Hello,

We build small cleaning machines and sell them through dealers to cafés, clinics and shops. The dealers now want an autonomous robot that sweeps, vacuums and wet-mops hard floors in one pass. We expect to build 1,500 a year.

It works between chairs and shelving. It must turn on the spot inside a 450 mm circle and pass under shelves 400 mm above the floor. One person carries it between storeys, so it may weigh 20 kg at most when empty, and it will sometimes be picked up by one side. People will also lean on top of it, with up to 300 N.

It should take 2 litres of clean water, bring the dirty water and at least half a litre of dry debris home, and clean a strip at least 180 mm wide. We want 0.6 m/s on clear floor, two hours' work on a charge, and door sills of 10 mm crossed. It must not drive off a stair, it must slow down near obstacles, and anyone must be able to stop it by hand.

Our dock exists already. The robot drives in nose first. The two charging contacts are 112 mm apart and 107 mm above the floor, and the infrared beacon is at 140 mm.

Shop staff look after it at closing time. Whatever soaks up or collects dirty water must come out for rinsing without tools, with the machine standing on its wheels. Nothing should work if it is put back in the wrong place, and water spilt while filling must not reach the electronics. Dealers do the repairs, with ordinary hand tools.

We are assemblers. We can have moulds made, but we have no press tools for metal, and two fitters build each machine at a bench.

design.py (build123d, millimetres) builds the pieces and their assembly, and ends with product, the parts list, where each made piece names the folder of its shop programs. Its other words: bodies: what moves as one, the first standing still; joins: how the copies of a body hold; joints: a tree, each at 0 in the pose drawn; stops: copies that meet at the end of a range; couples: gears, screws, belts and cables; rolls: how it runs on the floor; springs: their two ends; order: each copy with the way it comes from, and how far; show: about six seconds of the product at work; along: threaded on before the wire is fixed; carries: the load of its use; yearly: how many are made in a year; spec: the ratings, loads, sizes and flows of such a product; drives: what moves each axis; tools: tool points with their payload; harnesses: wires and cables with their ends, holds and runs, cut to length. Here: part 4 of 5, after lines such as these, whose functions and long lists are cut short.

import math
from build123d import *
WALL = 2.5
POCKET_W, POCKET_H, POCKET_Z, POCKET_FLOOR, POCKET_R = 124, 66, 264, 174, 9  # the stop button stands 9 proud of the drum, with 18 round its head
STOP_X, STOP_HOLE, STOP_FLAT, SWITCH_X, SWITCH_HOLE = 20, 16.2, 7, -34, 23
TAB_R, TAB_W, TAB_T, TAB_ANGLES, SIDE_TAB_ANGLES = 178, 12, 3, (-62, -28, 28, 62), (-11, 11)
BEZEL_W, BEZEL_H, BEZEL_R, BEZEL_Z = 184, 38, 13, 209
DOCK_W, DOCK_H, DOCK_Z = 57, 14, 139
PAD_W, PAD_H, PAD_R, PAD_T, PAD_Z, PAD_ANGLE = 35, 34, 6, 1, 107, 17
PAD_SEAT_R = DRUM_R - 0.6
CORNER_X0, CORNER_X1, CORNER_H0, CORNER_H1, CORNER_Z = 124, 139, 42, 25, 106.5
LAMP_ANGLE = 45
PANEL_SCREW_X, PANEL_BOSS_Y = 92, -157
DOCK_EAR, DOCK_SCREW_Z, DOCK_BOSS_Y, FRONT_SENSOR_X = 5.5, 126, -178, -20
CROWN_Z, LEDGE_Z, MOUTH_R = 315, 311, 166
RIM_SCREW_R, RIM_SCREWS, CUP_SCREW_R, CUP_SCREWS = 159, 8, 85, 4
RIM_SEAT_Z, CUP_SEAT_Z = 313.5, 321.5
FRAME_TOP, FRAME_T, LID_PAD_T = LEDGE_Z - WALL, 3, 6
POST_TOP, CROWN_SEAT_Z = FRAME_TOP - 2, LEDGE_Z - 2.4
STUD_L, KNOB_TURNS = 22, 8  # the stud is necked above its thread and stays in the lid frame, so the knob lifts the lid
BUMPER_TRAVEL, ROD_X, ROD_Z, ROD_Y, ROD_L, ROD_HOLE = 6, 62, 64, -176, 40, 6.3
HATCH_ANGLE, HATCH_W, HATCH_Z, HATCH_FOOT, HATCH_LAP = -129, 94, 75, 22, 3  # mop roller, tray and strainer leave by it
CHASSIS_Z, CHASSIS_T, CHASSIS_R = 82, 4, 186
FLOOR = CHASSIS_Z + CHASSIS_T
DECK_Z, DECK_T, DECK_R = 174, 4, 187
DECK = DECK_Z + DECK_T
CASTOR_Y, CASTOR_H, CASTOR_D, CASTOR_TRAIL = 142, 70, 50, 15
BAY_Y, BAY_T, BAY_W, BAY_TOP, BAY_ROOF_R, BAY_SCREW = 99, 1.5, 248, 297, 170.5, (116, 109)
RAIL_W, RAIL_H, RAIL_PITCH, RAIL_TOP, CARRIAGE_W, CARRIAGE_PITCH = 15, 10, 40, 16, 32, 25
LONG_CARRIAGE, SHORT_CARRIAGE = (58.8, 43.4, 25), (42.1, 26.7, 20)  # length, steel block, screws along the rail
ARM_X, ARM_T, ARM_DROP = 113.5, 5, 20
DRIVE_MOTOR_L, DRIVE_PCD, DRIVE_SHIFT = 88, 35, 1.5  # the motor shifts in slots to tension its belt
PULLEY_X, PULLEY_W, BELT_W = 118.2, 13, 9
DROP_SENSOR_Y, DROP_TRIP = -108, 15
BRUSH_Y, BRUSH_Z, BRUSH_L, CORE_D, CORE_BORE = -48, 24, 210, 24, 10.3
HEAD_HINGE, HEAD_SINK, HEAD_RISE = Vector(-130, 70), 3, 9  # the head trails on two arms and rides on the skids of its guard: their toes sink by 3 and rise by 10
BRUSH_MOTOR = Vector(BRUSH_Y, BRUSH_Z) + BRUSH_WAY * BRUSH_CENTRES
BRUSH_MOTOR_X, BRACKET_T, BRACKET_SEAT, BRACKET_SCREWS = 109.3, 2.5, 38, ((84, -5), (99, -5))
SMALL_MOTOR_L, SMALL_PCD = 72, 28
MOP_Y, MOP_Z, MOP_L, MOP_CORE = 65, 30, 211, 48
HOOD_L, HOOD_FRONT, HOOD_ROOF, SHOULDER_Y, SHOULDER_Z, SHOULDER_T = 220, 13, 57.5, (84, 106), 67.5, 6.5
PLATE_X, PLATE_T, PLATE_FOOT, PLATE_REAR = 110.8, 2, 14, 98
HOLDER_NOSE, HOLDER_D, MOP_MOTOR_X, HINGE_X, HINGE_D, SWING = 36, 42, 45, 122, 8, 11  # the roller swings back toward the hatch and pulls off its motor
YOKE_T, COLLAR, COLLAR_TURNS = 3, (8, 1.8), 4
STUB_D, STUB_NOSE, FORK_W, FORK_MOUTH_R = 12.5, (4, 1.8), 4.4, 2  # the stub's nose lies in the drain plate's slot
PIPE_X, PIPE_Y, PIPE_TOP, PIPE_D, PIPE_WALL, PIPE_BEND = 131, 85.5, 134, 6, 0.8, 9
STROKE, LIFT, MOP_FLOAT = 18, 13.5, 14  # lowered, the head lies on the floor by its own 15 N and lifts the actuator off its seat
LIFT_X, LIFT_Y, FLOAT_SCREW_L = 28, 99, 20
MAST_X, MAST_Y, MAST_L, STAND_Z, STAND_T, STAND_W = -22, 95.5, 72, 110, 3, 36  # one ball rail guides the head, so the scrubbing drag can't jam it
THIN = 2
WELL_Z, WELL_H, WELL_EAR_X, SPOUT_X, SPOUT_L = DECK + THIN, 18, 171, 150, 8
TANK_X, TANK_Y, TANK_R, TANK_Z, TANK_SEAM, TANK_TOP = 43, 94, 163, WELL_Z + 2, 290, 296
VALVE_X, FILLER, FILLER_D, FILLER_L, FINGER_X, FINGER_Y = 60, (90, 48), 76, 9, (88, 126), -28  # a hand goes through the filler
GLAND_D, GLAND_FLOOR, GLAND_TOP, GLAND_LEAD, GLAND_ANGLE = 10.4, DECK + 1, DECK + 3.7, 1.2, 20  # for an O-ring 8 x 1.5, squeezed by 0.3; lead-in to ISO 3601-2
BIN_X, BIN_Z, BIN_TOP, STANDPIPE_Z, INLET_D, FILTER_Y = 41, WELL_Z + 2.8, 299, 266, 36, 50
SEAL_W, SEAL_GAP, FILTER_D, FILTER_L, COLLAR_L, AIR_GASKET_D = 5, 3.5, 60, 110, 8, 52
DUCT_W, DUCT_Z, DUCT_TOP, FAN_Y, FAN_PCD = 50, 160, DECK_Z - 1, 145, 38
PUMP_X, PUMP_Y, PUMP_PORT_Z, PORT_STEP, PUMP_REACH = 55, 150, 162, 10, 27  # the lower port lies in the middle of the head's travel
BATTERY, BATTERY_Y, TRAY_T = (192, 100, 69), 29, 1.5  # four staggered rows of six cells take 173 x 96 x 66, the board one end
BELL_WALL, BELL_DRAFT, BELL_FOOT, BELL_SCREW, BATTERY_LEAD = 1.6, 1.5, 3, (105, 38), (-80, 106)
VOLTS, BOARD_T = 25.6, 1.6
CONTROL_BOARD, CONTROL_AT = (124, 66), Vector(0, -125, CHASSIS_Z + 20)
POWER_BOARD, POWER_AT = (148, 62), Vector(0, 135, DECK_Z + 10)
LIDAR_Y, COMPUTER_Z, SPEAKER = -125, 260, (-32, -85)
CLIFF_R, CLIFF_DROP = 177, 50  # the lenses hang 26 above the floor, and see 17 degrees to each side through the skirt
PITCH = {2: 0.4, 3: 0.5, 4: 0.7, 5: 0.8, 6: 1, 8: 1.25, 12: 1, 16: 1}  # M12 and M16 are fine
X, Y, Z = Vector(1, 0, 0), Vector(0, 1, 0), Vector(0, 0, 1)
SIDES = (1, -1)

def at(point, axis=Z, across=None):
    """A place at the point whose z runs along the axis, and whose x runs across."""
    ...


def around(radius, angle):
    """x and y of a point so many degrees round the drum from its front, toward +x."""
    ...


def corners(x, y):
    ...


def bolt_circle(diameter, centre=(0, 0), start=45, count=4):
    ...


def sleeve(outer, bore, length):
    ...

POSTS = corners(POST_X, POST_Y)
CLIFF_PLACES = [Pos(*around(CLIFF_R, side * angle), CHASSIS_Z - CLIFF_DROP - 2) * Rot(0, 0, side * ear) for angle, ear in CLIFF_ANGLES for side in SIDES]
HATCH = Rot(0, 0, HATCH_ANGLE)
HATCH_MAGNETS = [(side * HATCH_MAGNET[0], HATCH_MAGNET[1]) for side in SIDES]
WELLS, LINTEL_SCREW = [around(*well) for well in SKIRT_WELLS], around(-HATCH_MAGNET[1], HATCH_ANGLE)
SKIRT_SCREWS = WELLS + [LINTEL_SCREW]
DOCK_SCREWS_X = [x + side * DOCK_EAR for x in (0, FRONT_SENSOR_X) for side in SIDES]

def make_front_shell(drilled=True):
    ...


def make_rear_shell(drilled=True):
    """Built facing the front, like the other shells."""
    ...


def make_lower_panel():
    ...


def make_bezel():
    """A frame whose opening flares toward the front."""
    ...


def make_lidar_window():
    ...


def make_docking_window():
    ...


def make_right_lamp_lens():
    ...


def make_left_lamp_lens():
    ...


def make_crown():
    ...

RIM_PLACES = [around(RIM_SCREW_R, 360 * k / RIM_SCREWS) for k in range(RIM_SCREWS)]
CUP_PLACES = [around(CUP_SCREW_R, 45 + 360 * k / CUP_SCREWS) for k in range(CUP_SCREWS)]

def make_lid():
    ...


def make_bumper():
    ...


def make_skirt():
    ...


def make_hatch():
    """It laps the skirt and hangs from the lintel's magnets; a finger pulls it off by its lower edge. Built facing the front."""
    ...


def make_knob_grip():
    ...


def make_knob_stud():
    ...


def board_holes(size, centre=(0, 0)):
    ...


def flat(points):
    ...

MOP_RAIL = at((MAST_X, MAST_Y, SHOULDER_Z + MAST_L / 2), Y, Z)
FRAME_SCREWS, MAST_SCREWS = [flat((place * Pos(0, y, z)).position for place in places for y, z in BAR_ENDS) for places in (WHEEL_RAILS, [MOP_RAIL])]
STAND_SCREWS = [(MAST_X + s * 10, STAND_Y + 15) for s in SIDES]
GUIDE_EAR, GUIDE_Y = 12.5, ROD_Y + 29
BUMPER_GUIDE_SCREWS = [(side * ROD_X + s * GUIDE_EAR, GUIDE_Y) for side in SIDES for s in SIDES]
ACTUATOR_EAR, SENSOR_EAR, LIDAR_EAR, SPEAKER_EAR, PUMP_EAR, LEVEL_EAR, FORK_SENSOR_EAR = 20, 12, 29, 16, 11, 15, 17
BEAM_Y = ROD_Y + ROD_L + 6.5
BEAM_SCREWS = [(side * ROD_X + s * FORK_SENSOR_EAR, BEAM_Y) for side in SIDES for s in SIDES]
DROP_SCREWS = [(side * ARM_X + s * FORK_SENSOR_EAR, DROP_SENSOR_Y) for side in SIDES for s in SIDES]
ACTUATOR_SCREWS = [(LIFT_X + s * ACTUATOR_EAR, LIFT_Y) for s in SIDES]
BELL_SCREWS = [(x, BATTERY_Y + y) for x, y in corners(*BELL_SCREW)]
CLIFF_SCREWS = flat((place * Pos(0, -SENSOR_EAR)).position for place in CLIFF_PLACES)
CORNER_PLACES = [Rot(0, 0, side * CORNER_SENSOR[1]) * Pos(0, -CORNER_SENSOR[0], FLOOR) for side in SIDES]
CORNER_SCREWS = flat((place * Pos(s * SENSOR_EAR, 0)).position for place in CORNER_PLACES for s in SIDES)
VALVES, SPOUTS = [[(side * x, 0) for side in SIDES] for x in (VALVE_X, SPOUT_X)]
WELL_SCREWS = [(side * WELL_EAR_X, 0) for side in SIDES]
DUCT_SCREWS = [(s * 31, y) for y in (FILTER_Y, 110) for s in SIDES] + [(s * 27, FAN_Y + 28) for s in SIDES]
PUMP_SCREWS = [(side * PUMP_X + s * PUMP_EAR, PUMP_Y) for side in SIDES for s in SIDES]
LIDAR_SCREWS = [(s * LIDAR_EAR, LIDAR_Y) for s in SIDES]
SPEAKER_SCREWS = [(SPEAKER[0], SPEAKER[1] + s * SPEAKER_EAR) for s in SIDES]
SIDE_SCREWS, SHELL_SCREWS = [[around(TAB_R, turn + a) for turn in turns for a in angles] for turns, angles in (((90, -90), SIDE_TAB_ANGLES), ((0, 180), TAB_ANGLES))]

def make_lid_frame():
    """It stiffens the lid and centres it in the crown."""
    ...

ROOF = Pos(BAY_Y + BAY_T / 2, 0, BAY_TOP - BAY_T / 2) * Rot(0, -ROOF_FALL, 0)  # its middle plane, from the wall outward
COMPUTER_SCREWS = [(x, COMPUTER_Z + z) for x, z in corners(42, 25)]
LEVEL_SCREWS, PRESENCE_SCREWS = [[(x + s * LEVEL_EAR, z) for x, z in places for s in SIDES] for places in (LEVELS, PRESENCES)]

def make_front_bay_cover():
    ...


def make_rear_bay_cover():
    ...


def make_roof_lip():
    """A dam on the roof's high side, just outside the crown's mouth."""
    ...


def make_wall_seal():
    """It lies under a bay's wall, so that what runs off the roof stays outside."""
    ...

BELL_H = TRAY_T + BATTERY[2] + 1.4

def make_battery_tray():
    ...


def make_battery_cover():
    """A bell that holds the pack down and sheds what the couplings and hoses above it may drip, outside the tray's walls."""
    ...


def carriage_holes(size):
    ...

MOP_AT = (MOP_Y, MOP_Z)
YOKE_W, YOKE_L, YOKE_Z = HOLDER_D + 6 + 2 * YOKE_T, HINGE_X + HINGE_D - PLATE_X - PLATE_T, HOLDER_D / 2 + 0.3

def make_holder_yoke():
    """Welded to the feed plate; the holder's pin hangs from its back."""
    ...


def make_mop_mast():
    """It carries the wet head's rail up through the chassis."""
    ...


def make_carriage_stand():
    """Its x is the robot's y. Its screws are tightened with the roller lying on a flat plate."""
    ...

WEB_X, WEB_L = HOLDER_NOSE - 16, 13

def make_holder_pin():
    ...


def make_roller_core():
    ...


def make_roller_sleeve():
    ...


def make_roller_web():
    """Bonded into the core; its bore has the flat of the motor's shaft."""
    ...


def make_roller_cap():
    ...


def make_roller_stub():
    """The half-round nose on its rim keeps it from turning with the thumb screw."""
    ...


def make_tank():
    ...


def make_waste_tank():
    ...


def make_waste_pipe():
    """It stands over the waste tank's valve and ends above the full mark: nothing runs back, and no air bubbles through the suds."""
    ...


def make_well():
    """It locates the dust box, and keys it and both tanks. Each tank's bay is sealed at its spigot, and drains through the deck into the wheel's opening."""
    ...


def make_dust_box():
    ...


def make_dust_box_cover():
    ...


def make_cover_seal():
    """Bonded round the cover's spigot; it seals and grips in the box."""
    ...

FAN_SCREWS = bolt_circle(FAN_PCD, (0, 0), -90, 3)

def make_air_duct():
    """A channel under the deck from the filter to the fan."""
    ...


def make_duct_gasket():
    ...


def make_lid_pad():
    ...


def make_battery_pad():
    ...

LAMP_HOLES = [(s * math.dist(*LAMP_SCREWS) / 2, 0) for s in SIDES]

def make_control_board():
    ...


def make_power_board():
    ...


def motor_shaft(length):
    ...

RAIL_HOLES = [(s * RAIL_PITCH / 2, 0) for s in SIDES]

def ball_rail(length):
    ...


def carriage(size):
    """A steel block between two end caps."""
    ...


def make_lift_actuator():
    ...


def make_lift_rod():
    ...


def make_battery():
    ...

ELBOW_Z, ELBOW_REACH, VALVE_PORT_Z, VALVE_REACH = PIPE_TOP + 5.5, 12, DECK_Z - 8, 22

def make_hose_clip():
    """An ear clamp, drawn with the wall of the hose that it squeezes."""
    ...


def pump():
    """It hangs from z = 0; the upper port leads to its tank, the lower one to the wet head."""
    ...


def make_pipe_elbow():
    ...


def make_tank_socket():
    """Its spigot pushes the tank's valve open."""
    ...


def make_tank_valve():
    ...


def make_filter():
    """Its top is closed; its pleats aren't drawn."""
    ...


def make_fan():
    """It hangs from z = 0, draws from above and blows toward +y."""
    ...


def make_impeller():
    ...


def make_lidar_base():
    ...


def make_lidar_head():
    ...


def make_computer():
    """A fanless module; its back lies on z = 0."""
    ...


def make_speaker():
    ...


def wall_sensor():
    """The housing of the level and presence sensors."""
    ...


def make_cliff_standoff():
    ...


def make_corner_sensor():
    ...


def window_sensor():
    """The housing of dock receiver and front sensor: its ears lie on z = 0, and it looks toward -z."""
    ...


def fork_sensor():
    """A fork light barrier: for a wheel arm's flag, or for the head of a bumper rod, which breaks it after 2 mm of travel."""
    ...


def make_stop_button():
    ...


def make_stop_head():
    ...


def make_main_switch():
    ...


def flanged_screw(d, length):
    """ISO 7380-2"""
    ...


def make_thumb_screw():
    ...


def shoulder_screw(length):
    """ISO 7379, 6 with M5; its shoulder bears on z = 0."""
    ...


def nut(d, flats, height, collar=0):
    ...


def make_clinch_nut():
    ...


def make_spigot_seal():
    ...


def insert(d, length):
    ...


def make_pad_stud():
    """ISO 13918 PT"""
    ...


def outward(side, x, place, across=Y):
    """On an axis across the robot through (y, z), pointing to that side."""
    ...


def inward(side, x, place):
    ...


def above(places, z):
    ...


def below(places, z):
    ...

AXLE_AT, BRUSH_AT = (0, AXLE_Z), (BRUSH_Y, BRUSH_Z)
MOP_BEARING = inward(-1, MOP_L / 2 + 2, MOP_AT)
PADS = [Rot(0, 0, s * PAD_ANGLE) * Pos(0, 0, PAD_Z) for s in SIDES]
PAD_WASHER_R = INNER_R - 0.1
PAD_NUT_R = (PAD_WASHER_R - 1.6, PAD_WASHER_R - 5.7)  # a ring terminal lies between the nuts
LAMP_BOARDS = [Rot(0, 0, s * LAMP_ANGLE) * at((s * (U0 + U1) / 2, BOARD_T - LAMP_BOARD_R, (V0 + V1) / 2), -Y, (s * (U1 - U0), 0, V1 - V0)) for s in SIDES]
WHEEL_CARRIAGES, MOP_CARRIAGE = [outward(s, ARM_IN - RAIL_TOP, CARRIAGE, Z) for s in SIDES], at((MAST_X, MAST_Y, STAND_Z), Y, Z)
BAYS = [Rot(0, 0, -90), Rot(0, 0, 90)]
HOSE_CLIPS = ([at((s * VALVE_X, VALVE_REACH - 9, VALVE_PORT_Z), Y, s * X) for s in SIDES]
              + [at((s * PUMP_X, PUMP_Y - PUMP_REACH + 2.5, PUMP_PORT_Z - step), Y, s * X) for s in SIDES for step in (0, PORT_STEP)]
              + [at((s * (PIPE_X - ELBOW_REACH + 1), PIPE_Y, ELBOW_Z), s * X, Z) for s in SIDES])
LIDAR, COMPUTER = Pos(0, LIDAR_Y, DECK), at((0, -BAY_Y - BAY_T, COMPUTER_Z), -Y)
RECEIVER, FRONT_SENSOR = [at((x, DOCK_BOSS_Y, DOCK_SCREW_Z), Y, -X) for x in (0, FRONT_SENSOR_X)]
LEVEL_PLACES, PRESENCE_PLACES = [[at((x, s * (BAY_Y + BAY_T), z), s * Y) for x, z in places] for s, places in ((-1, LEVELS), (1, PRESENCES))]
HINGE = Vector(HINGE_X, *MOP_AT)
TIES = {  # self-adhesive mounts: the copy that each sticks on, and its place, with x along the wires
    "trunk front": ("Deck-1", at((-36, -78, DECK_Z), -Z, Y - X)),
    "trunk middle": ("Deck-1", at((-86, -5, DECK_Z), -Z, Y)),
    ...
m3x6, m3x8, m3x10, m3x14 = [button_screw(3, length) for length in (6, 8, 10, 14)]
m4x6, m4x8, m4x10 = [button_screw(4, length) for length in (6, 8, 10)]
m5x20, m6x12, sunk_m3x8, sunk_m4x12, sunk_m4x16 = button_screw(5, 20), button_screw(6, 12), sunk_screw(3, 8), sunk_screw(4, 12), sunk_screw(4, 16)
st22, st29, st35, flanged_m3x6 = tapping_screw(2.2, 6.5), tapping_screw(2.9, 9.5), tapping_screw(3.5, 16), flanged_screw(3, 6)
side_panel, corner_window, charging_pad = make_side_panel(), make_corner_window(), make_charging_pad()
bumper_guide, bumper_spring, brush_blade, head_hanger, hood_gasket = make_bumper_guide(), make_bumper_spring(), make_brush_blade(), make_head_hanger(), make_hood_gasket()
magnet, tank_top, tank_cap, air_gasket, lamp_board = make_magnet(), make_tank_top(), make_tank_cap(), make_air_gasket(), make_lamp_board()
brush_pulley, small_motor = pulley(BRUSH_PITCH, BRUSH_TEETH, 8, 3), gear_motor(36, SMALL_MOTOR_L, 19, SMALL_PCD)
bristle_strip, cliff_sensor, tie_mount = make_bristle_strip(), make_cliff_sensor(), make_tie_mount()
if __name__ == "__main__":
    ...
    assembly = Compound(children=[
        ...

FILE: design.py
        Pos(HINGE) * Rot(0, 0, -90) * make_holder_yoke(),  # Holder yoke-1
        at(HINGE + Z * YOKE_Z, -Z) * make_holder_pin(),  # Holder pin-1
        Pos(HINGE + Z * (YOKE_Z + YOKE_T)) * m4x10,  # Holder screw-1
        outward(1, HOLDER_NOSE + 1, MOP_AT) * sleeve(16, 8, 5),  # Mop seal-1
        inward(1, MOP_MOTOR_X, MOP_AT) * small_motor,  # Mop motor-1
        inward(1, MOP_MOTOR_X, MOP_AT) * motor_shaft(25),  # Mop shaft-1
        *[inward(1, HOLDER_NOSE, p) * m3x14 for p in bolt_circle(SMALL_PCD, MOP_AT)],  # Mop motor screw
        outward(1, -MOP_L / 2, MOP_AT) * make_roller_core(),  # Roller core-1
        outward(1, -MOP_L / 2, MOP_AT) * make_roller_sleeve(),  # Roller sleeve-1
        outward(1, WEB_X, MOP_AT) * make_roller_web(),  # Roller web-1
        MOP_BEARING * make_roller_cap(),  # Roller cap-1
        MOP_BEARING * sleeve(22, 13.1, 7),  # Mop bearing outer-1
        MOP_BEARING * sleeve(12.5, 8, 7),  # Mop bearing inner-1
        inward(-1, PLATE_X + STUB_NOSE[1], MOP_AT) * make_roller_stub(),  # Roller stub-1
        outward(-1, PLATE_X + PLATE_T, MOP_AT) * make_thumb_screw(),  # Thumb screw-1
        MOP_RAIL * make_mop_mast(),  # Mop mast-1
        *[p * sunk_m4x16 for p in below(MAST_SCREWS, SHOULDER_Z - SHOULDER_T)],  # Mast screw
        MOP_RAIL * ball_rail(MAST_L - 2),  # Mop rail-1
        MOP_CARRIAGE * carriage(SHORT_CARRIAGE),  # Mop carriage-1
        Pos(MAST_X, 0) * Rot(0, 0, 90) * make_carriage_stand(),  # Carriage stand-1
        *[MOP_CARRIAGE * p * m3x6 for p in above(carriage_holes(SHORT_CARRIAGE), RAIL_TOP + STAND_T)],  # Carriage screw
        *[p * m4x8 for p in above(STAND_SCREWS, FLOOR + STAND_T)],  # Stand screw
        Pos(LIFT_X, LIFT_Y, FLOOR) * make_lift_actuator(),  # Lift actuator-1
        Pos(LIFT_X, LIFT_Y, SHOULDER_Z - SHOULDER_T) * make_lift_rod(),  # Lift rod-1
        *[p * shoulder_screw(FLOAT_SCREW_L) for p in above(ACTUATOR_SCREWS, FLOOR)],  # Actuator screw

        *[at((s * PIPE_X, PIPE_Y, ELBOW_Z), Z, -s * X) * make_pipe_elbow() for s in SIDES],  # Pipe elbow
        Pos(PUMP_X, PUMP_Y, DECK_Z) * pump(),  # Feed pump-1
        Pos(-PUMP_X, PUMP_Y, DECK_Z) * pump(),  # Waste pump-1
        *[p * m3x10 for p in above(PUMP_SCREWS, DECK)],  # Pump screw
        *[p * make_tank_socket() for p in above(VALVES, DECK_Z)],  # Tank socket
        *[p * make_hose_clip() for p in HOSE_CLIPS],  # Hose clip
        *[p * make_spigot_seal() for p in above(VALVES, GLAND_FLOOR + 0.75)],  # Spigot seal
        Location() * make_well(),  # Well-1
        *[p * flanged_m3x6 for p in above(WELL_SCREWS, WELL_Z)],  # Well screw
        Location() * make_tank(),  # Tank-1
        Rot(0, 0, 180) * make_waste_tank(),  # Waste tank-1
        *[Rot(0, 0, a) * tank_top for a in (0, 180)],  # Tank top
        *[Rot(0, 0, a) * Pos(*FILLER, TANK_TOP) * tank_cap for a in (0, 180)],  # Tank cap
        *[p * make_tank_valve() for p in above(VALVES, TANK_Z)],  # Tank valve
        Pos(-VALVE_X, 0, TANK_Z + THIN) * make_waste_pipe(),  # Waste pipe-1
        Location() * make_dust_box(),  # Dust box-1
        Location() * make_dust_box_cover(),  # Dust box cover-1
        Pos(0, 0, BIN_TOP - SEAL_W - 1) * make_cover_seal(),  # Cover seal-1
        Pos(0, FILTER_Y, BIN_Z + THIN + COLLAR_L) * make_filter(),  # Filter-1
        Pos(0, FILTER_Y, BIN_Z + THIN) * sleeve(FILTER_D, 32.5, COLLAR_L),  # Filter collar-1
        *[Pos(0, y, DECK) * air_gasket for y in (BRUSH_Y, FILTER_Y)],  # Air gasket
        Location() * make_air_duct(),  # Air duct-1
        Pos(0, 0, DUCT_TOP - 0.25) * make_duct_gasket(),  # Duct gasket-1
        *[p * flanged_m3x6 for p in below(DUCT_SCREWS, DUCT_TOP - THIN)],  # Duct screw
        Pos(0, FAN_Y, DUCT_Z) * make_fan(),  # Fan-1
        Pos(0, FAN_Y, DUCT_Z) * make_impeller(),  # Impeller-1
        *[Pos(0, FAN_Y) * p * flanged_m3x6 for p in above(FAN_SCREWS, DUCT_Z + THIN)],  # Fan screw

        Pos(0, BATTERY_Y, FLOOR) * Rot(0, 0, 90) * make_battery_tray(),  # Battery tray-1
        Pos(0, BATTERY_Y, FLOOR + TRAY_T) * make_battery(),  # Battery-1
        *[Pos(s * (BATTERY[0] / 2 - 10), BATTERY_Y, FLOOR + BELL_H - 2) * make_battery_pad() for s in SIDES],  # Battery pad
        Pos(0, BATTERY_Y, FLOOR) * make_battery_cover(),  # Battery cover-1

        *[p * flanged_screw(4, 8) for p in above(BELL_SCREWS, FLOOR + BELL_FOOT)],  # Battery cover screw
        *[p * sleeve(4.2, 3, CONTROL_AT.Z - CHASSIS_Z) for p in above(board_holes(CONTROL_BOARD, CONTROL_AT), CHASSIS_Z)],  # Long standoff
        *[p * sleeve(4.2, 3, POWER_AT.Z - DECK_Z) for p in above(board_holes(POWER_BOARD, POWER_AT), DECK_Z)],  # Short standoff
        Pos(CONTROL_AT) * make_control_board(),  # Control board-1
        Pos(POWER_AT) * make_power_board(),  # Power board-1
        *[p * m3x6 for size, place in ((CONTROL_BOARD, CONTROL_AT), (POWER_BOARD, POWER_AT)) for p in above(board_holes(size, place), place.Z + BOARD_T)],  # Board screw
        BAYS[0] * make_front_bay_cover(),  # Front bay cover-1
        BAYS[1] * make_rear_bay_cover(),  # Rear bay cover-1
        *[p * ROOF * Pos(-ROOF.position.X, 0, BAY_T / 2) * make_roof_lip() for p in BAYS],  # Roof lip
        *[p * Pos(BAY_Y, 0, DECK) * make_wall_seal() for p in BAYS],  # Wall seal
        *[p * m4x6 for p in above(corners(*BAY_SCREW), DECK + BAY_T)],  # Bay screw
        LIDAR * make_lidar_base(),  # Lidar base-1
        LIDAR * make_lidar_head(),  # Lidar head-1
        *[p * m3x6 for p in above(LIDAR_SCREWS, DECK + 3)],  # Lidar screw
        at((*SPEAKER, CHASSIS_Z), -Z, Y) * make_speaker(),  # Speaker-1
        *[p * m3x6 for p in below(SPEAKER_SCREWS, CHASSIS_Z - 3)],  # Speaker screw
        COMPUTER * make_computer(),  # Computer-1
        *[p * wall_sensor() for p in LEVEL_PLACES],  # Level sensor
        *[p * wall_sensor() for p in PRESENCE_PLACES],  # Presence sensor
        *[at((x, s * BAY_Y, z), -s * Y) * m3x6 for s, places in ((-1, COMPUTER_SCREWS + LEVEL_SCREWS), (1, PRESENCE_SCREWS)) for x, z in places],  # Wall screw
        *[Pos(s * ARM_X, DROP_SENSOR_Y, FLOOR) * fork_sensor() for s in SIDES],  # Drop sensor
        *[p * m3x6 for p in above(DROP_SCREWS, FLOOR + 2)],  # Drop sensor screw
        *[p * make_cliff_standoff() for p in below(CLIFF_SCREWS, CHASSIS_Z)],  # Cliff standoff
        *[p * cliff_sensor for p in CLIFF_PLACES],  # Cliff sensor
        *[p * make_corner_sensor() for p in CORNER_PLACES],  # Corner sensor
        *[p * m3x6 for p in below(CLIFF_SCREWS, CHASSIS_Z - CLIFF_DROP - 2) + above(CORNER_SCREWS, FLOOR + 2)],  # Sensor screw
        *[p * tie_mount for copy, p in TIES.values()],  # Tie mount

        Location() * make_bumper(),  # Bumper-1
        *[at((s * ROD_X, ROD_Y, ROD_Z), Y) * insert(5, 8) for s in SIDES],  # Bumper insert
        *[at((s * ROD_X, ROD_Y, ROD_Z), Y) * shoulder_screw(ROD_L) for s in SIDES],  # Bumper rod
        *[at((s * ROD_X, ROD_Y, ROD_Z), Y) * bumper_spring for s in SIDES],  # Bumper spring
        *[Pos(s * ROD_X, 0, 0) * bumper_guide for s in SIDES],  # Bumper guide
        *[p * m4x8 for p in below(BUMPER_GUIDE_SCREWS, CHASSIS_Z - 3)],  # Guide screw
        *[at((s * ROD_X, BEAM_Y, CHASSIS_Z), -Z) * fork_sensor() for s in SIDES],  # Bumper sensor
        *[p * m3x6 for p in below(BEAM_SCREWS, CHASSIS_Z - 2)],  # Bumper sensor screw
        Location() * make_skirt(),  # Skirt-1
        *[p * flanged_screw(4, 8) for p in below(SKIRT_SCREWS, CHASSIS_Z - WALL)],  # Skirt screw
        HATCH * make_hatch(),  # Hatch-1
        *[HATCH * p * magnet for p in above(HATCH_MAGNETS, HATCH_Z) + below(HATCH_MAGNETS, HATCH_Z)],  # Hatch magnet

        Location() * make_front_shell(),  # Front shell-1
        Rot(0, 0, 180) * make_rear_shell(),  # Rear shell-1
        *[Rot(0, 0, s * 90) * side_panel for s in SIDES],  # Side panel
        *[p * flanged_m3x6 for p in below(SIDE_SCREWS, DECK_Z - TAB_T - 0.02) + above(SHELL_SCREWS, DECK + TAB_T + 0.02)],  # Shell screw
        Location() * make_lower_panel(),  # Lower panel-1
        *[at((s * PANEL_SCREW_X, PANEL_BOSS_Y + 2, PAD_Z), Y) * st29 for s in SIDES],  # Panel screw
        Pos(0, 0, BEZEL_Z) * make_bezel(),  # Bezel-1
        Pos(0, 0, BEZEL_Z) * make_lidar_window(),  # Lidar window-1
        Pos(0, 0, DOCK_Z) * make_docking_window(),  # Docking window-1
        *[Pos(0, 0, CORNER_Z) * Rot(0, a, 0) * corner_window for a in (0, 180)],  # Corner window
        *[p * charging_pad for p in PADS],  # Charging pad
        *[p * at((0, -PAD_SEAT_R, 0), -Y) * make_pad_stud() for p in PADS],  # Pad stud
        *[p * at((0, -PAD_WASHER_R, 0), Y) * sleeve(12, 4.3, 1.6) for p in PADS],  # Pad washer
        *[p * at((0, -r, 0), Y) * nut(4, 7, 3.2) for r in PAD_NUT_R for p in PADS],  # Pad nut
        RECEIVER * window_sensor(),  # Dock receiver-1
        FRONT_SENSOR * window_sensor(),  # Front sensor-1
        *[at((x, DOCK_BOSS_Y + 2, DOCK_SCREW_Z), Y) * st29 for x in DOCK_SCREWS_X],  # Receiver screw
        Rot(0, 0, LAMP_ANGLE) * make_right_lamp_lens(),  # Right lamp lens-1
        Rot(0, 0, -LAMP_ANGLE) * make_left_lamp_lens(),  # Left lamp lens-1
        *[p * lamp_board for p in LAMP_BOARDS],  # Lamp board
        *[p * hole * st22 for p in LAMP_BOARDS for hole in below(LAMP_HOLES, 0)],  # Lamp screw
        at((STOP_X, POCKET_FLOOR, POCKET_Z), Y) * make_stop_button(),  # Stop button-1
        at((STOP_X, POCKET_FLOOR, POCKET_Z), Y) * make_stop_head(),  # Stop head-1
        at((STOP_X, POCKET_FLOOR - WALL, POCKET_Z), -Y) * sleeve(20, 16, 4),  # Stop nut-1
        at((SWITCH_X, POCKET_FLOOR, POCKET_Z), Y) * make_main_switch(),  # Main switch-1

        Location() * make_crown(),  # Crown-1
        *[p * m4x10 for p in above(POSTS, CROWN_SEAT_Z)],  # Crown screw
        Location() * make_lid(),  # Lid-1
        Pos(0, 0, FRAME_TOP - FRAME_T) * make_lid_frame(),  # Lid frame-1
        Pos(0, 0, FRAME_TOP - FRAME_T - LID_PAD_T) * make_lid_pad(),  # Lid pad-1
        *[p * m3x8 for p in above(RIM_PLACES, RIM_SEAT_Z)],  # Rim screw
        *[p * m5x20 for p in above(CUP_PLACES, CUP_SEAT_Z)],  # Cup screw
        *[p * make_clinch_nut() for p in below(CUP_PLACES, FRAME_TOP - FRAME_T)],  # Clinch nut
        Pos(0, 0, LEDGE_Z) * make_knob_grip(),  # Knob grip-1
        Pos(0, 0, LEDGE_Z) * make_knob_stud(),  # Knob stud-1
    ])


# ---------------------------------------------------------------- product


def made(material, finish, *names, **more):
    return {name: {"folder": name.lower().replace(" ", "_"), "material": material, "finish": finish, **more} for name in names}


def standard(what, *names, **more):
    return {name: {"bought": what, **more} for name in names}


def unit(what, *parts):
    """A bought unit; each part is (name, material, finish, grams) or the same with its threads."""
    return {name: {"bought": what, "material": material, "finish": finish, "grams": grams, **({"threads": threads[0]} if threads else {})} for name, material, finish, grams, *threads in parts}


def thread(d, z0, z1, places=((0, 0),), male=False):
    return [{"male": male, "d": d, "pitch": PITCH[d], "from": [x, y, z0], "to": [x, y, z1]} for x, y in flat(places)]


def set_thread(d, r0, r1):
    return [{"male": False, "d": d, "pitch": PITCH[d], "from": [r0, 0, PULLEY_W / 2], "to": [r1, 0, PULLEY_W / 2]}]


def copies(name, count, lot=1):
    """The copies of a piece that come in lots of so many: the first lot, or a later one."""
    return [f"{name}-{count * (lot - 1) + k + 1}" for k in range(count)]


def nth(n, *names):
    return [f"{name}-{n}" for name in names]


def put(what, way=None, travel=30, **more):
    return {"put": [what] if isinstance(what, str) else what, **({"from": list(way), "travel": travel} if way is not None else {}), **more}


def group(name, *steps):
    return {"group": name, "steps": list(steps)}


WHITE, BLACK, GREY, SMOKE = "#f1eee8 plastic", "#1e1e20 plastic", "#55585c plastic", "#0c0c10 plastic"
HANDS = ((1, 1, "right"), (2, -1, "left"))  # number of the copies, side, name
ENDS = ((1, -CASTOR_Y, "front"), (2, CASTOR_Y, "rear"))

PIECES = {
    **made("ABS", WHITE, "Front shell", "Rear shell", "Side panel", "Lower panel"),
    **made("PC", "#3b76b4 plastic", "Bezel"),
    **made("PC", SMOKE, "Lidar window", "Docking window", "Corner window"),
    **made("PC", "#ffffff plastic", "Right lamp lens", "Left lamp lens"),
    **made("PC-ABS", BLACK, "Crown", "Lid"),
    **made("ABS", BLACK, "Bumper", "Skirt", "Hatch", "Brush housing", "Belt cover", "Air duct"),
    **made("ABS V0", BLACK, "Battery cover"),
    **made("ABS", GREY, "Well", "Dust box", "Dust box cover", "Riser", "Wiper tray"),
    **made("PA6", GREY, "Brush guard"),
    **made("PP", "#dfe6ea plastic", "Tank", "Tank top", "Waste pipe"),
    **made("PP", GREY, "Waste tank"),
    **made("TPE", "#3b76b4 rubber", "Tank cap"),
    **made("PA6-GF30", BLACK, "Wheel", "Roller web"),
    **made("acetal (POM)", "white plastic", "Bumper guide", "Head hanger"),
    **made("TPU", "#c9a23a rubber", "Stop buffer"),
    **made("rubber NR", "#2a2a2c rubber", "Tyre", "Brush blade"),
    **made("rubber EPDM", "black rubber", "Guard lip", "Hood gasket", "Roof lip"),
    **made("felt", "grey felt", "Neck seal"),
    **made("foam", "black foam", "Air gasket", "Duct gasket", "Cover seal", "Lid pad", "Battery pad", "Wall seal"),
    **made("foam", "#5d6670 foam", "Roller sleeve"),  # PVA sponge
    **made("brass C260", "nickel", "Charging pad"),
    **made("aluminium 5052-H32", "aluminium", "Chassis", "Deck", "Lid frame", "Front bay cover", "Rear bay cover", "Battery tray", "Carriage stand"),
    **made("aluminium 6061-T6", "aluminium", "Centre post", "Castor spacer", "Hub", "Motor holder", "Roller cap", "Wheel frame", "Mop mast"),
    **made("aluminium 6061-T6", "aluminium", "Lower post", threads=thread(5, 0, 12) + thread(5, DECK_Z - FLOOR, DECK_Z - FLOOR - 12)),
    **made("aluminium 6061-T6", "aluminium", "Upper post", threads=thread(5, 0, 10, male=True) + thread(4, POST_TOP - DECK + 12, POST_TOP - DECK + 2)),
    **made("aluminium 6063-T6", "aluminium", "Brush core", "Roller core"),
    **made("aluminium 6063-T6", "black anodised aluminium", "Hood"),
    **made("mild steel S235", "zinc steel", "Wheel arm", "Spring lug", "Brush motor bracket", "Brush arm", "Spindle sleeve"),
    **made("stainless steel 303", "stainless steel", "Axle", "Spring post", "Spindle", "Idle stub", "Roller stub", "Holder pin"),
    **made("stainless steel 304", "stainless steel", "Feed plate", "Drain plate", "Holder yoke", "Feed pipe", "Drain pipe"),
    **made("stainless spring steel 301", "stainless steel", "Wheel spring", "Bumper spring"),
    **made("FR4", "green", "Control board", "Power board", "Lamp board"),

    **unit("brushless planetary gear motor 42 mm, 24 V 40 W, 30:1, 82 rpm, 2 N m, with driver and encoder",
           ("Drive motor", "steel", "grey zinc steel", 600, thread(3, 0, -7, bolt_circle(DRIVE_PCD))), ("Drive shaft", "steel C45", "steel", 12)),
    **unit("brushless planetary gear motor 36 mm, 24 V 30 W, 3.7:1, 1000 rpm, 0.25 N m, with driver",
           ("Brush motor", "steel", "grey zinc steel", 270, thread(3, 0, -7, bolt_circle(SMALL_PCD))), ("Brush shaft", "steel C45", "steel", 12)),
    **unit("sealed brushless planetary gear motor 36 mm, 24 V 30 W, 14:1, 300 rpm, 0.8 N m, with driver",
           ("Mop motor", "steel", "grey zinc steel", 300, thread(3, 0, -7, bolt_circle(SMALL_PCD))), ("Mop shaft", "stainless steel 304", "stainless steel", 13)),
    **unit("hubless timing pulley HTD 5M, 30 teeth, 9 mm belt, bore 8, four holes on 35", ("Motor pulley", "aluminium 6061", "aluminium", 56, set_thread(4, 4, 21))),
    **unit("hubless timing pulley HTD 5M, 30 teeth, 9 mm belt, bore 30", ("Hub pulley", "aluminium 6061", "aluminium", 33, set_thread(4, 15, 21))),
    **unit("hubless timing pulley HTD 3M, 20 teeth, 9 mm belt, bore 8", ("Brush pulley", "aluminium 6061", "aluminium", 7.5, set_thread(3, 4, 7.7))),
    **standard("timing belt round-tooth 5 mm, 9 wide, endless, 300 long, 60 teeth", "Drive belt", material="rubber", finish="black rubber", grams=9, flexible=True),
    **standard("timing belt round-tooth 3 mm, 9 wide, endless, 168 long, 56 teeth", "Brush belt", material="rubber", finish="black rubber", grams=4, flexible=True),
    **unit("swivel castor 50 x 18, trail 15, stem M8 x 25, 40 kg", ("Castor head", "zinc steel", "zinc steel", 38, thread(8, 0, 25, male=True)),
           ("Castor fork", "zinc steel", "zinc steel", 57), ("Castor wheel", "rubber", "dark grey rubber", 32)),
    **unit("strip brush 3 x 19.5 x 210, nylon bristles", ("Bristle strip", "nylon bristle", "#3b76b4 plastic", 6)),
    **unit("profile rail and carriage miniature 15, long, 86 long, 6.37 kN, rail tapped from below", ("Wheel rail", "bearing steel", "ground steel", 91, thread(4, 0, 7, RAIL_HOLES)),
           ("Wheel carriage", "bearing steel", "ground steel", 92, thread(3, RAIL_TOP, RAIL_TOP - 4, carriage_holes(LONG_CARRIAGE)))),
    **unit("profile rail and carriage miniature 15, standard, 70 long, 4.61 kN, stainless, rail tapped from below", ("Mop rail", "stainless steel 420", "ground steel", 74, thread(4, 0, 7, RAIL_HOLES)),
           ("Mop carriage", "stainless steel 420", "ground steel", 59, thread(3, RAIL_TOP, RAIL_TOP - 4, carriage_holes(SHORT_CARRIAGE)))),
    **unit("self-locking lead screw actuator 24 V 5 W, 60 N, 5 mm/s, stroke 18, with end switches", ("Lift actuator", "steel", "black paint", 140),
           ("Lift rod", "stainless steel 304", "stainless steel", 14, thread(5, 0, SHOULDER_T, male=True))),
    **unit("metering diaphragm pump 24 V 5 W, 0.1 l/min, with anti-siphon valve", ("Feed pump", "PP and steel", GREY, 150, thread(3, 0, -7, [(s * PUMP_EAR, 0) for s in SIDES]))),
    **unit("self-priming diaphragm pump 24 V 8 W, 1 l/min, with 0.5 bar bypass valve", ("Waste pump", "PP and steel", GREY, 160, thread(3, 0, -7, [(s * PUMP_EAR, 0) for s in SIDES]))),
    **unit("push-in elbow, tube 6 to hose barb 6", ("Pipe elbow", "acetal", "white plastic", 4)),
    **unit("suction strainer 10 x 80, stainless mesh 0.3, push-on socket with O-ring for tube 6", ("Strainer", "stainless steel 304", "stainless steel", 6)),
    **unit("stepless one-ear hose clamp 7 to 8.7, 5 wide", ("Hose clip", "stainless steel 304", "stainless steel", 0.8)),
    **unit("tank coupling spigot M12 x 1 with swivel barb 6", ("Tank socket", "acetal", "white plastic", 6, thread(12, 0, DECK_T - 0.1, male=True))),
    **unit("tank poppet valve 14 with EPDM seal", ("Tank valve", "PP", "white plastic", 3)),
    **unit("suction fan with brushless motor and driver, 24 V 45 W", ("Fan", "PBT and steel", BLACK, 210, thread(3, 0, -6, FAN_SCREWS)), ("Impeller", "aluminium", "aluminium", 25)),
    **unit("pleated filter cartridge H11, 60 x 110, closed top, rubber collar for a 34 spigot", ("Filter", "paper", "white paper", 35), ("Filter collar", "rubber EPDM", "black rubber", 18)),
    **unit("LiFePO4 battery pack 25.6 V 12 Ah, 8S3P of 26650 cells of 4 Ah, sleeved, with protection board and thermistor", ("Battery", "cells in PVC", "#2456a8 plastic", 2600)),
    **unit("360 degree lidar with brushless motor, 5 V 1.5 W, 10 Hz, 12 m", ("Lidar base", "PC", BLACK, 70), ("Lidar head", "PC", BLACK, 40)),
    **unit("fanless navigation computer with Wi-Fi, 24 V 10 W, with 5 V output", ("Computer", "aluminium", "black anodised aluminium", 260, thread(3, 0, 7, [(x, z - COMPUTER_Z) for x, z in COMPUTER_SCREWS]))),
    **unit("boxed loudspeaker 8 ohm 2 W", ("Speaker", "ABS", BLACK, 18)),
    **unit("capacitive level sensor 3.3 V", ("Level sensor", "ABS", "white plastic", 12, thread(3, 0, 7, [(s * LEVEL_EAR, 0) for s in SIDES]))),
    **unit("infrared reflex sensor 3.3 V, range 10", ("Presence sensor", "ABS", BLACK, 10, thread(3, 0, 7, [(s * LEVEL_EAR, 0) for s in SIDES]))),
    **unit("infrared cliff sensor 3.3 V, 20 to 150 mm, 24 degree beam", ("Cliff sensor", "ABS", BLACK, 4)),
    **unit("multi-zone time-of-flight sensor for obstacles and drops, 3.3 V, 60 degree field", ("Corner sensor", "ABS", BLACK, 12)),
    **unit("multi-zone time-of-flight sensor for obstacles and drops, 3.3 V, I2C, 60 degree field, 60 Hz, 2 m", ("Front sensor", "ABS", BLACK, 5)),
    **unit("infrared docking receiver 3.3 V, two channels", ("Dock receiver", "ABS", BLACK, 5)),
    **standard("fork light barrier 3.3 V, slot 15", "Bumper sensor", "Drop sensor", material="PC", finish=BLACK, grams=4),
    **unit("emergency stop button 16 mm, 30 mm head, twist release, 1 NC, 3 A, with fixed contacts", ("Stop button", "pa6", "yellow plastic", 10, thread(16, 0, -12, male=True)),
           ("Stop head", "pa6", "red plastic", 6), ("Stop nut", "pa6", GREY, 1.5, thread(16, 0, 4))),
    **unit("round rocker switch, hole 23, on-off, 16 A 250 V", ("Main switch", "pa6", BLACK, 8)),
    **unit("seven-lobe knob 40 with captive stud M6 x 22, thread 8 long", ("Knob grip", "pa6", BLACK, 18),
           ("Knob stud", "stainless steel 304", "chrome", 29, thread(6, KNOB_TURNS * PITCH[6] - STUD_L, -STUD_L, male=True))),
    **standard("rubber grommet for a 20 mm hole, 20 x 15, 4 mm panel", "Chassis grommet", material="rubber", finish="black rubber", grams=1.7, flexible=True),
    **standard("rubber grommet for a 24 mm hole, 24 x 20, 4 mm panel", "Deck grommet", material="rubber", finish="black rubber", grams=2, flexible=True),
    **standard("rubber grommet for a 12 mm hole, 12 x 9, 4 mm panel", "Lead grommet", material="rubber", finish="black rubber", grams=0.7, flexible=True),
    **unit("male-female hexagon standoff M3 x 50 + 6, 5.5 across flats, brass", ("Cliff standoff", "brass", "brass", 11, thread(3, -0.75, -6, male=True) + thread(3, CLIFF_DROP, CLIFF_DROP - 6))),
    **unit("self-adhesive cable tie mount 12.5 x 12.5", ("Tie mount", "pa66", "white plastic", 0.4)),
    **unit("shaft seal 16 x 24 x 4 NBR", ("Hub seal", "rubber NBR", "black rubber", 2)),
    **unit("shaft seal 8 x 16 x 5 NBR", ("Mop seal", "rubber NBR", "black rubber", 1.5)),
    **standard("split wear ring 40.7 x 43.7 x 14.8, acetal with PTFE, for a groove 15 wide", "Wear ring", material="acetal", finish="white plastic", grams=4),
    **standard("washer DIN 7349, 4.3 x 12 x 1.6", "Pad washer", material="steel", finish="zinc steel", grams=1.2),
    **unit("nylon-insert nut DIN 985 M8", ("Castor nut", "steel", "zinc steel", 5, thread(8, 0, 8))),
    **standard("washer 6.4 x 16 x 1.6", "Axle washer", "Spring washer", material="steel", finish="zinc steel", grams=2.1),
    **unit("shoulder screw 6 x 40, M5, ISO 7379", ("Bumper rod", "steel", "black steel", 13, thread(5, 0, -9.5, male=True))),
    **unit("shoulder screw 6 x 20, M5, ISO 7379", ("Actuator screw", "steel", "black steel", 8, thread(5, 0, -9.5, male=True))),
    **unit("shoulder screw 6 x 12, M5, ISO 7379", ("Hinge screw", "steel", "black steel", 6, thread(5, 0, -9.5, male=True))),
    **standard("flanged button head screw M3 x 6 with nylon patch", "Well screw", "Duct screw", "Fan screw", "Shell screw", material="steel", finish="zinc steel", grams=0.6, threads=thread(3, 0, -6, male=True)),
    **unit("flanged button head screw M3 x 5 with nylon patch", ("Belt cover screw", "steel", "zinc steel", 0.5, thread(3, 0, -5, male=True))),
    **standard("flanged button head screw M4 x 8 with nylon patch", "Skirt screw", "Battery cover screw", material="steel", finish="zinc steel", grams=1.4, threads=thread(4, 0, -8, male=True)),
    **unit("knurled thumb screw M4 x 10 with shoulder 8, brass", ("Thumb screw", "brass", "brass", 7.5, thread(4, -COLLAR[1], -10, male=True))),
    **unit("brass weld stud M4 x 12", ("Pad stud", "brass C260", "brass", 1.3, thread(4, -2, -12, male=True))),
    **standard("BEARING 6001", "Hub bearing outer", "Hub bearing inner"),
    **standard("BEARING 688", "Brush bearing outer", "Brush bearing inner"),
    **standard("BEARING 608", "Mop bearing outer", "Mop bearing inner", finish="stainless steel"),
    **standard("ISO7380 M3x6", "Board screw", "Lidar screw", "Speaker screw", "Wall screw", "Sensor screw", "Bumper sensor screw", "Drop sensor screw", "Carriage screw"),
    **standard("ISO7380 M3x8", "Brush motor screw", "Arm screw"),
    **standard("ISO7380 M3x8", "Rim screw", finish="black steel"),
    **standard("ISO7380 M3x10", "Drive motor screw", "Pump screw"),
    **standard("ISO7380 M3x14", "Mop motor screw", finish="stainless steel"),
    **standard("ISO7380 M3x25", "Hanger screw"),
    **standard("ISO7380 M4x6", "Bay screw"),
    **standard("ISO7380 M4x8", "Stand screw", "Guide screw"),
    **standard("ISO7380 M4x10", "Wheel screw", "Crown screw"),
    **standard("ISO7380 M4x10", "Holder screw", finish="stainless steel"),
    **standard("ISO7380 M5x14", "Post screw"),
    **standard("ISO7380 M5x20", "Cup screw", finish="black steel"),
    **standard("ISO7380 M6x12", "Axle screw", "Washer screw"),
    **standard("ISO10642 M3x8", "Guard screw", finish="stainless steel"),
    **standard("ISO10642 M4x12", "Frame screw", "Spring post screw"),
    **standard("ISO10642 M4x16", "Rail screw", "Mast screw", finish="stainless steel"),
    **standard("ISO4026 M4x10", "Motor pulley screw"),
    **standard("ISO4026 M4x5", "Hub pulley screw"),
    **standard("ISO4026 M3x3", "Brush pulley screw"),
    **standard("TAPPING 2.2x6.5", "Lamp screw"),
    **standard("TAPPING 2.9x9.5", "Panel screw", "Receiver screw"),
    **standard("TAPPING 3.5x9.5", "Bracket screw"),
    **standard("TAPPING 3.5x16", "Hood screw", finish="stainless steel"),
    **standard("ISO4032 M4", "Pad nut"),
    **standard("ISO7040 M5", "Hinge nut"),
    **standard("CLINCH M5", "Clinch nut"),
    **standard("MAGNET 6x3", "Tray magnet", "Hatch magnet"),
    **standard("ISO2338 3x16", "Drive pin"),
    **standard("ORING 8x1.5", "Spigot seal", material="rubber EPDM"),
    **standard("INSERT M3x6", "Guard insert"),
    **standard("INSERT M5x8", "Bumper insert"),
    **standard("STANDOFF M3x20", "Long standoff"),
    **standard("STANDOFF M3x10", "Short standoff"),
}

BODIES = {
    "frame": ["Chassis-1"],
    "sweeping head": nth(1, "Brush housing", "Brush guard", "Guard lip", "Brush motor bracket", "Brush arm", "Spindle sleeve", "Brush motor", "Brush belt", "Belt cover")
    + copies("Guard insert", 4) + copies("Guard screw", 4) + copies("Hinge screw", 2) + copies("Hinge nut", 2) + copies("Belt cover screw", 2)
    + copies("Bracket screw", 4) + copies("Brush motor screw", 4) + copies("Brush bearing outer", 3),
    "brush": nth(1, "Brush core", "Spindle", "Drive pin", "Idle stub", "Brush pulley", "Brush pulley screw") + copies("Brush blade", 2) + copies("Bristle strip", 2) + copies("Brush bearing inner", 3),
    "brush motor": ["Brush shaft-1", "Brush pulley-2", "Brush pulley screw-2"],
    "mop float": ["Lift actuator-1"],
    "wet head": nth(1, "Hood", "Wiper tray", "Feed plate", "Drain plate", "Feed pipe", "Drain pipe", "Strainer", "Holder yoke", "Holder pin", "Holder screw", "Lift rod", "Mop mast", "Mop rail")
    + copies("Hood gasket", 2) + copies("Hood screw", 6) + copies("Tray magnet", 4) + copies("Mast screw", 2) + copies("Rail screw", 2, 3) + copies("Pipe elbow", 2) + copies("Hose clip", 2, 4),
    "mop holder": nth(1, "Motor holder", "Wear ring", "Mop seal", "Mop motor") + copies("Mop motor screw", 4),
    "mop": ["Mop shaft-1"],
    "mop roller": nth(1, "Roller core", "Roller sleeve", "Roller web", "Roller cap", "Mop bearing outer"),
    "mop stub": nth(1, "Mop bearing inner", "Roller stub"),
    "mop screw": ["Thumb screw-1"],
    "hatch": ["Hatch-1"] + copies("Hatch magnet", 2, 2),
    "bumper": ["Bumper-1"] + copies("Bumper insert", 2) + copies("Bumper rod", 2),
    "lidar": ["Lidar head-1"],
    "fan": ["Impeller-1"],
    "knob": ["Knob grip-1", "Knob stud-1"],
    "lid": nth(1, "Lid", "Lid frame", "Lid pad") + copies("Rim screw", RIM_SCREWS) + copies("Cup screw", CUP_SCREWS) + copies("Clinch nut", CUP_SCREWS),
    "dust box": nth(1, "Dust box", "Dust box cover", "Cover seal", "Filter", "Filter collar"),
}


def joint(name, kind, on, point, axis, **more):
    return {"name": name, "type": kind, "on": on, "moves": name, "at": list(point), "axis": list(axis), **more}


JOINTS = [
    joint("sweeping head", "hinge", "frame", (0, HEAD_HINGE.X, HEAD_HINGE.Y), X, range=[-HEAD_SINK, HEAD_RISE], holds_by="load", lifted=True),  # the floor carries it
    joint("brush", "hinge", "sweeping head", (0, *BRUSH_AT), X),
    joint("brush motor", "hinge", "sweeping head", (BRUSH_MOTOR_X, BRUSH_MOTOR.X, BRUSH_MOTOR.Y), X),
    joint("mop float", "slide", "frame", (LIFT_X, LIFT_Y, FLOOR), Z, range=[0, MOP_FLOAT], holds_by="load"),  # the floor lifts it
    joint("wet head", "slide", "mop float", (LIFT_X, LIFT_Y, FLOOR), Z, range=[LIFT - STROKE, LIFT]),  # the actuator's end switches end the stroke
    joint("mop holder", "hinge", "wet head", HINGE, Z, range=[-SWING, 0], holds_by=["Thumb screw-1", "Drain plate-1"], after={"mop screw": COLLAR_TURNS * 360}),
    joint("mop", "hinge", "mop holder", (0, *MOP_AT), X),
    joint("mop roller", "slide", "mop", (WEB_X, *MOP_AT), -X, range=[0, 280], comes_out=True, after={"wet head": LIFT, "mop screw": COLLAR_TURNS * 360, "mop holder": -SWING}),
    joint("mop stub", "hinge", "mop roller", (-MOP_L / 2, *MOP_AT), X, after={"mop screw": COLLAR_TURNS * 360, "mop holder": -SWING}),  # at work its nose holds it still, and the roller turns round it
    joint("mop screw", "screw", "mop stub", (-PLATE_X, *MOP_AT), -X, pitch=PITCH[4], range=[0, 12 * 360], comes_out=True),
    joint("hatch", "slide", "frame", (*LINTEL_SCREW, HATCH_Z), Vector(*around(1, HATCH_ANGLE)), range=[0, 200], loose=True, holds_by=["Hatch magnet-3", "Hatch magnet-1"]),
    joint("bumper", "slide", "frame", (0, GUIDE_Y, ROD_Z), Y, range=[0, BUMPER_TRAVEL]),  # it also yaws up to 3 degrees when one side is hit
    joint("lidar", "hinge", "frame", (0, LIDAR_Y, BEZEL_Z), Z),
    joint("fan", "hinge", "frame", (0, FAN_Y, DUCT_Z - 20), Z),
    joint("knob", "screw", "frame", (0, 0, LEDGE_Z), Z, pitch=PITCH[6], range=[0, KNOB_TURNS * 360], comes_out=True),  # out of the centre post; it then rises with the lid
    joint("lid", "slide", "frame", (0, 0, LEDGE_Z), Z, range=[0, 60], comes_out=True, holds_by="hand", after={"knob": KNOB_TURNS * 360}),
    joint("dust box", "slide", "frame", (0, 0, BIN_Z), Z, range=[0, 140], comes_out=True, holds_by="hand", after={"knob": KNOB_TURNS * 360, "lid": 60}),
]
# Screws that clamp plastics are locked by a nylon patch and set to 0.25 N m (M3) or 0.5 (M4, M5): liquid threadlocker would crack ABS and PC.
# Only screws that join metal to metal get medium threadlocker; knob and thumb screws get none
# Seals and bushes come oversize, clinch parts and inserts knurled: each is drawn at the size of its seat
JOINS = [
    *[[copy, "Chassis-1", "press"] for copy in copies("Long standoff", 4)],
    *[[copy, "Deck-1", "press"] for copy in copies("Short standoff", 4)],
    *[[copy, "Lid frame-1", "press"] for copy in copies("Clinch nut", CUP_SCREWS)],
    *[[copy, "Chassis-1", "snap"] for copy in copies("Chassis grommet", 3)],
    *[[copy, "Deck-1", "snap"] for copy in copies("Deck grommet", 4)],
    *[[copy, "Chassis-1", "snap"] for copy in copies("Lead grommet", 6)],
    *[[copy, "Brush core-1", "glue"] for copy in copies("Brush blade", 2) + copies("Bristle strip", 2)],
    ["Drive pin-1", "Spindle-1", "press"], ["Idle stub-1", "Brush core-1", "glue"], ["Guard lip-1", "Brush guard-1", "glue"],
    *[[copy, "Brush housing-1", "press"] for copy in copies("Guard insert", 4)],  # knurled and melted in
    ["Spindle sleeve-1", "Brush motor bracket-1", "weld"], ["Holder yoke-1", "Feed plate-1", "weld"],  # TIG fillets
    *[[copy, "Spindle sleeve-1", "glue"] for copy in copies("Brush bearing outer", 2)],
    *[[copy, "Spindle-1", "glue"] for copy in copies("Brush bearing inner", 2)], ["Brush bearing inner-3", "Idle stub-1", "glue"],
    ["Riser-1", "Deck-1", "glue"], ["Neck seal-1", "Chassis-1", "glue"],
    ["Waste pipe-1", "Waste tank-1", "weld"],  # spin weld
    ["Feed pipe-1", "Feed plate-1", "solder"], ["Drain pipe-1", "Drain plate-1", "solder"],  # silver-brazed by torch
    ["Strainer-1", "Drain pipe-1", "press"],  # an O-ring that lets go by hand
    *[[f"Hose clip-{n}", copy, "clamp"] for n, copy in enumerate(copies("Tank socket", 2) + ["Feed pump-1"] * 2 + ["Waste pump-1"] * 2 + copies("Pipe elbow", 2), 1)],
    ["Mop seal-1", "Motor holder-1", "press"], ["Wear ring-1", "Motor holder-1", "snap"],
    ["Roller web-1", "Roller core-1", "glue"], ["Roller sleeve-1", "Roller core-1", "glue"], ["Roller cap-1", "Roller core-1", "glue"],
    ["Mop bearing outer-1", "Roller cap-1", "glue"], ["Mop bearing inner-1", "Roller stub-1", "glue"],
    ["Pipe elbow-1", "Feed pipe-1", "press"], ["Pipe elbow-2", "Drain pipe-1", "press"],  # a collet and O-ring that let go by hand
    *[[copy, "Deck-1", "glue"] for copy in copies("Air gasket", 2)],
    ["Cover seal-1", "Dust box cover-1", "glue"], ["Cover seal-1", "Dust box-1", "press"], ["Filter collar-1", "Dust box-1", "press"],
    ["Duct gasket-1", "Deck-1", "glue"], ["Lid pad-1", "Lid frame-1", "glue"], ["Roof lip-1", "Front bay cover-1", "glue"], ["Roof lip-2", "Rear bay cover-1", "glue"],
    *[[copy, host, "glue"] for name, host in (("Battery pad", "Battery cover-1"), ("Wall seal", "Deck-1"), ("Tray magnet", "Hood-1"), ("Hatch magnet", "Skirt-1")) for copy in copies(name, 2)],
    *[[copy, host, "glue"] for name, host in (("Hatch magnet", "Hatch-1"), ("Tray magnet", "Wiper tray-1")) for copy in copies(name, 2, 2)],
    *[[f"Tray magnet-{n + 2}", f"Tray magnet-{n}", "magnet"] for n in (1, 2)],  # 9 N a pair, for a full tray of 1 N
    *[[copy, "Front shell-1", "glue"] for copy in nth(1, "Bezel", "Right lamp lens", "Left lamp lens")],
    ["Lidar window-1", "Bezel-1", "glue"],
    *[[copy, "Lower panel-1", "glue"] for copy in ["Docking window-1"] + copies("Corner window", 2)],
    ["Main switch-1", "Rear shell-1", "snap"],
    *[[f"Tie mount-{n}", copy, "glue"] for n, (copy, place) in enumerate(TIES.values(), 1)],
]
COUPLES = [{"follows": "brush motor", "drive": "brush", "between": ["Brush pulley-2", "Brush pulley-1"], "belt": "Brush belt-1"}]
DRIVES = [
    {"joint": "brush", "by": ["Brush motor-1", "Brush shaft-1"], "rated": 0.25, "peak": 0.6, "speed": 6000},
    {"joint": "mop", "by": ["Mop motor-1", "Mop shaft-1"], "rated": 0.8, "peak": 2, "speed": 1800},
    {"joint": "wet head", "by": ["Lift actuator-1", "Lift rod-1"], "rated": 60, "peak": 100, "speed": 5, "brake": True},
    {"joint": "lidar", "by": ["Lidar base-1", "Lidar head-1"], "rated": 0.003, "peak": 0.01, "speed": 3600},
    {"joint": "fan", "by": ["Fan-1", "Impeller-1"], "rated": 0.018, "peak": 0.04, "speed": 108000},
]
STOPS = [{"joint": name, "at": end, "between": nth(1, *pair)} for name, end, *pair in (
    ("bumper", 0, "Bumper rod", "Bumper guide"), ("bumper", BUMPER_TRAVEL, "Bumper", "Skirt"),
    ("sweeping head", -HEAD_SINK, "Brush motor bracket", "Chassis"), ("sweeping head", HEAD_RISE, "Brush motor bracket", "Chassis"),
    ("mop float", 0, "Lift actuator", "Chassis"), ("mop float", MOP_FLOAT, "Lift actuator", "Actuator screw"),
    ("mop holder", 0, "Thumb screw", "Drain plate"), ("mop holder", -SWING, "Motor holder", "Feed plate"))]
SPRINGS = []
TANKS = {1: "Tank-1", 2: "Waste tank-1"}
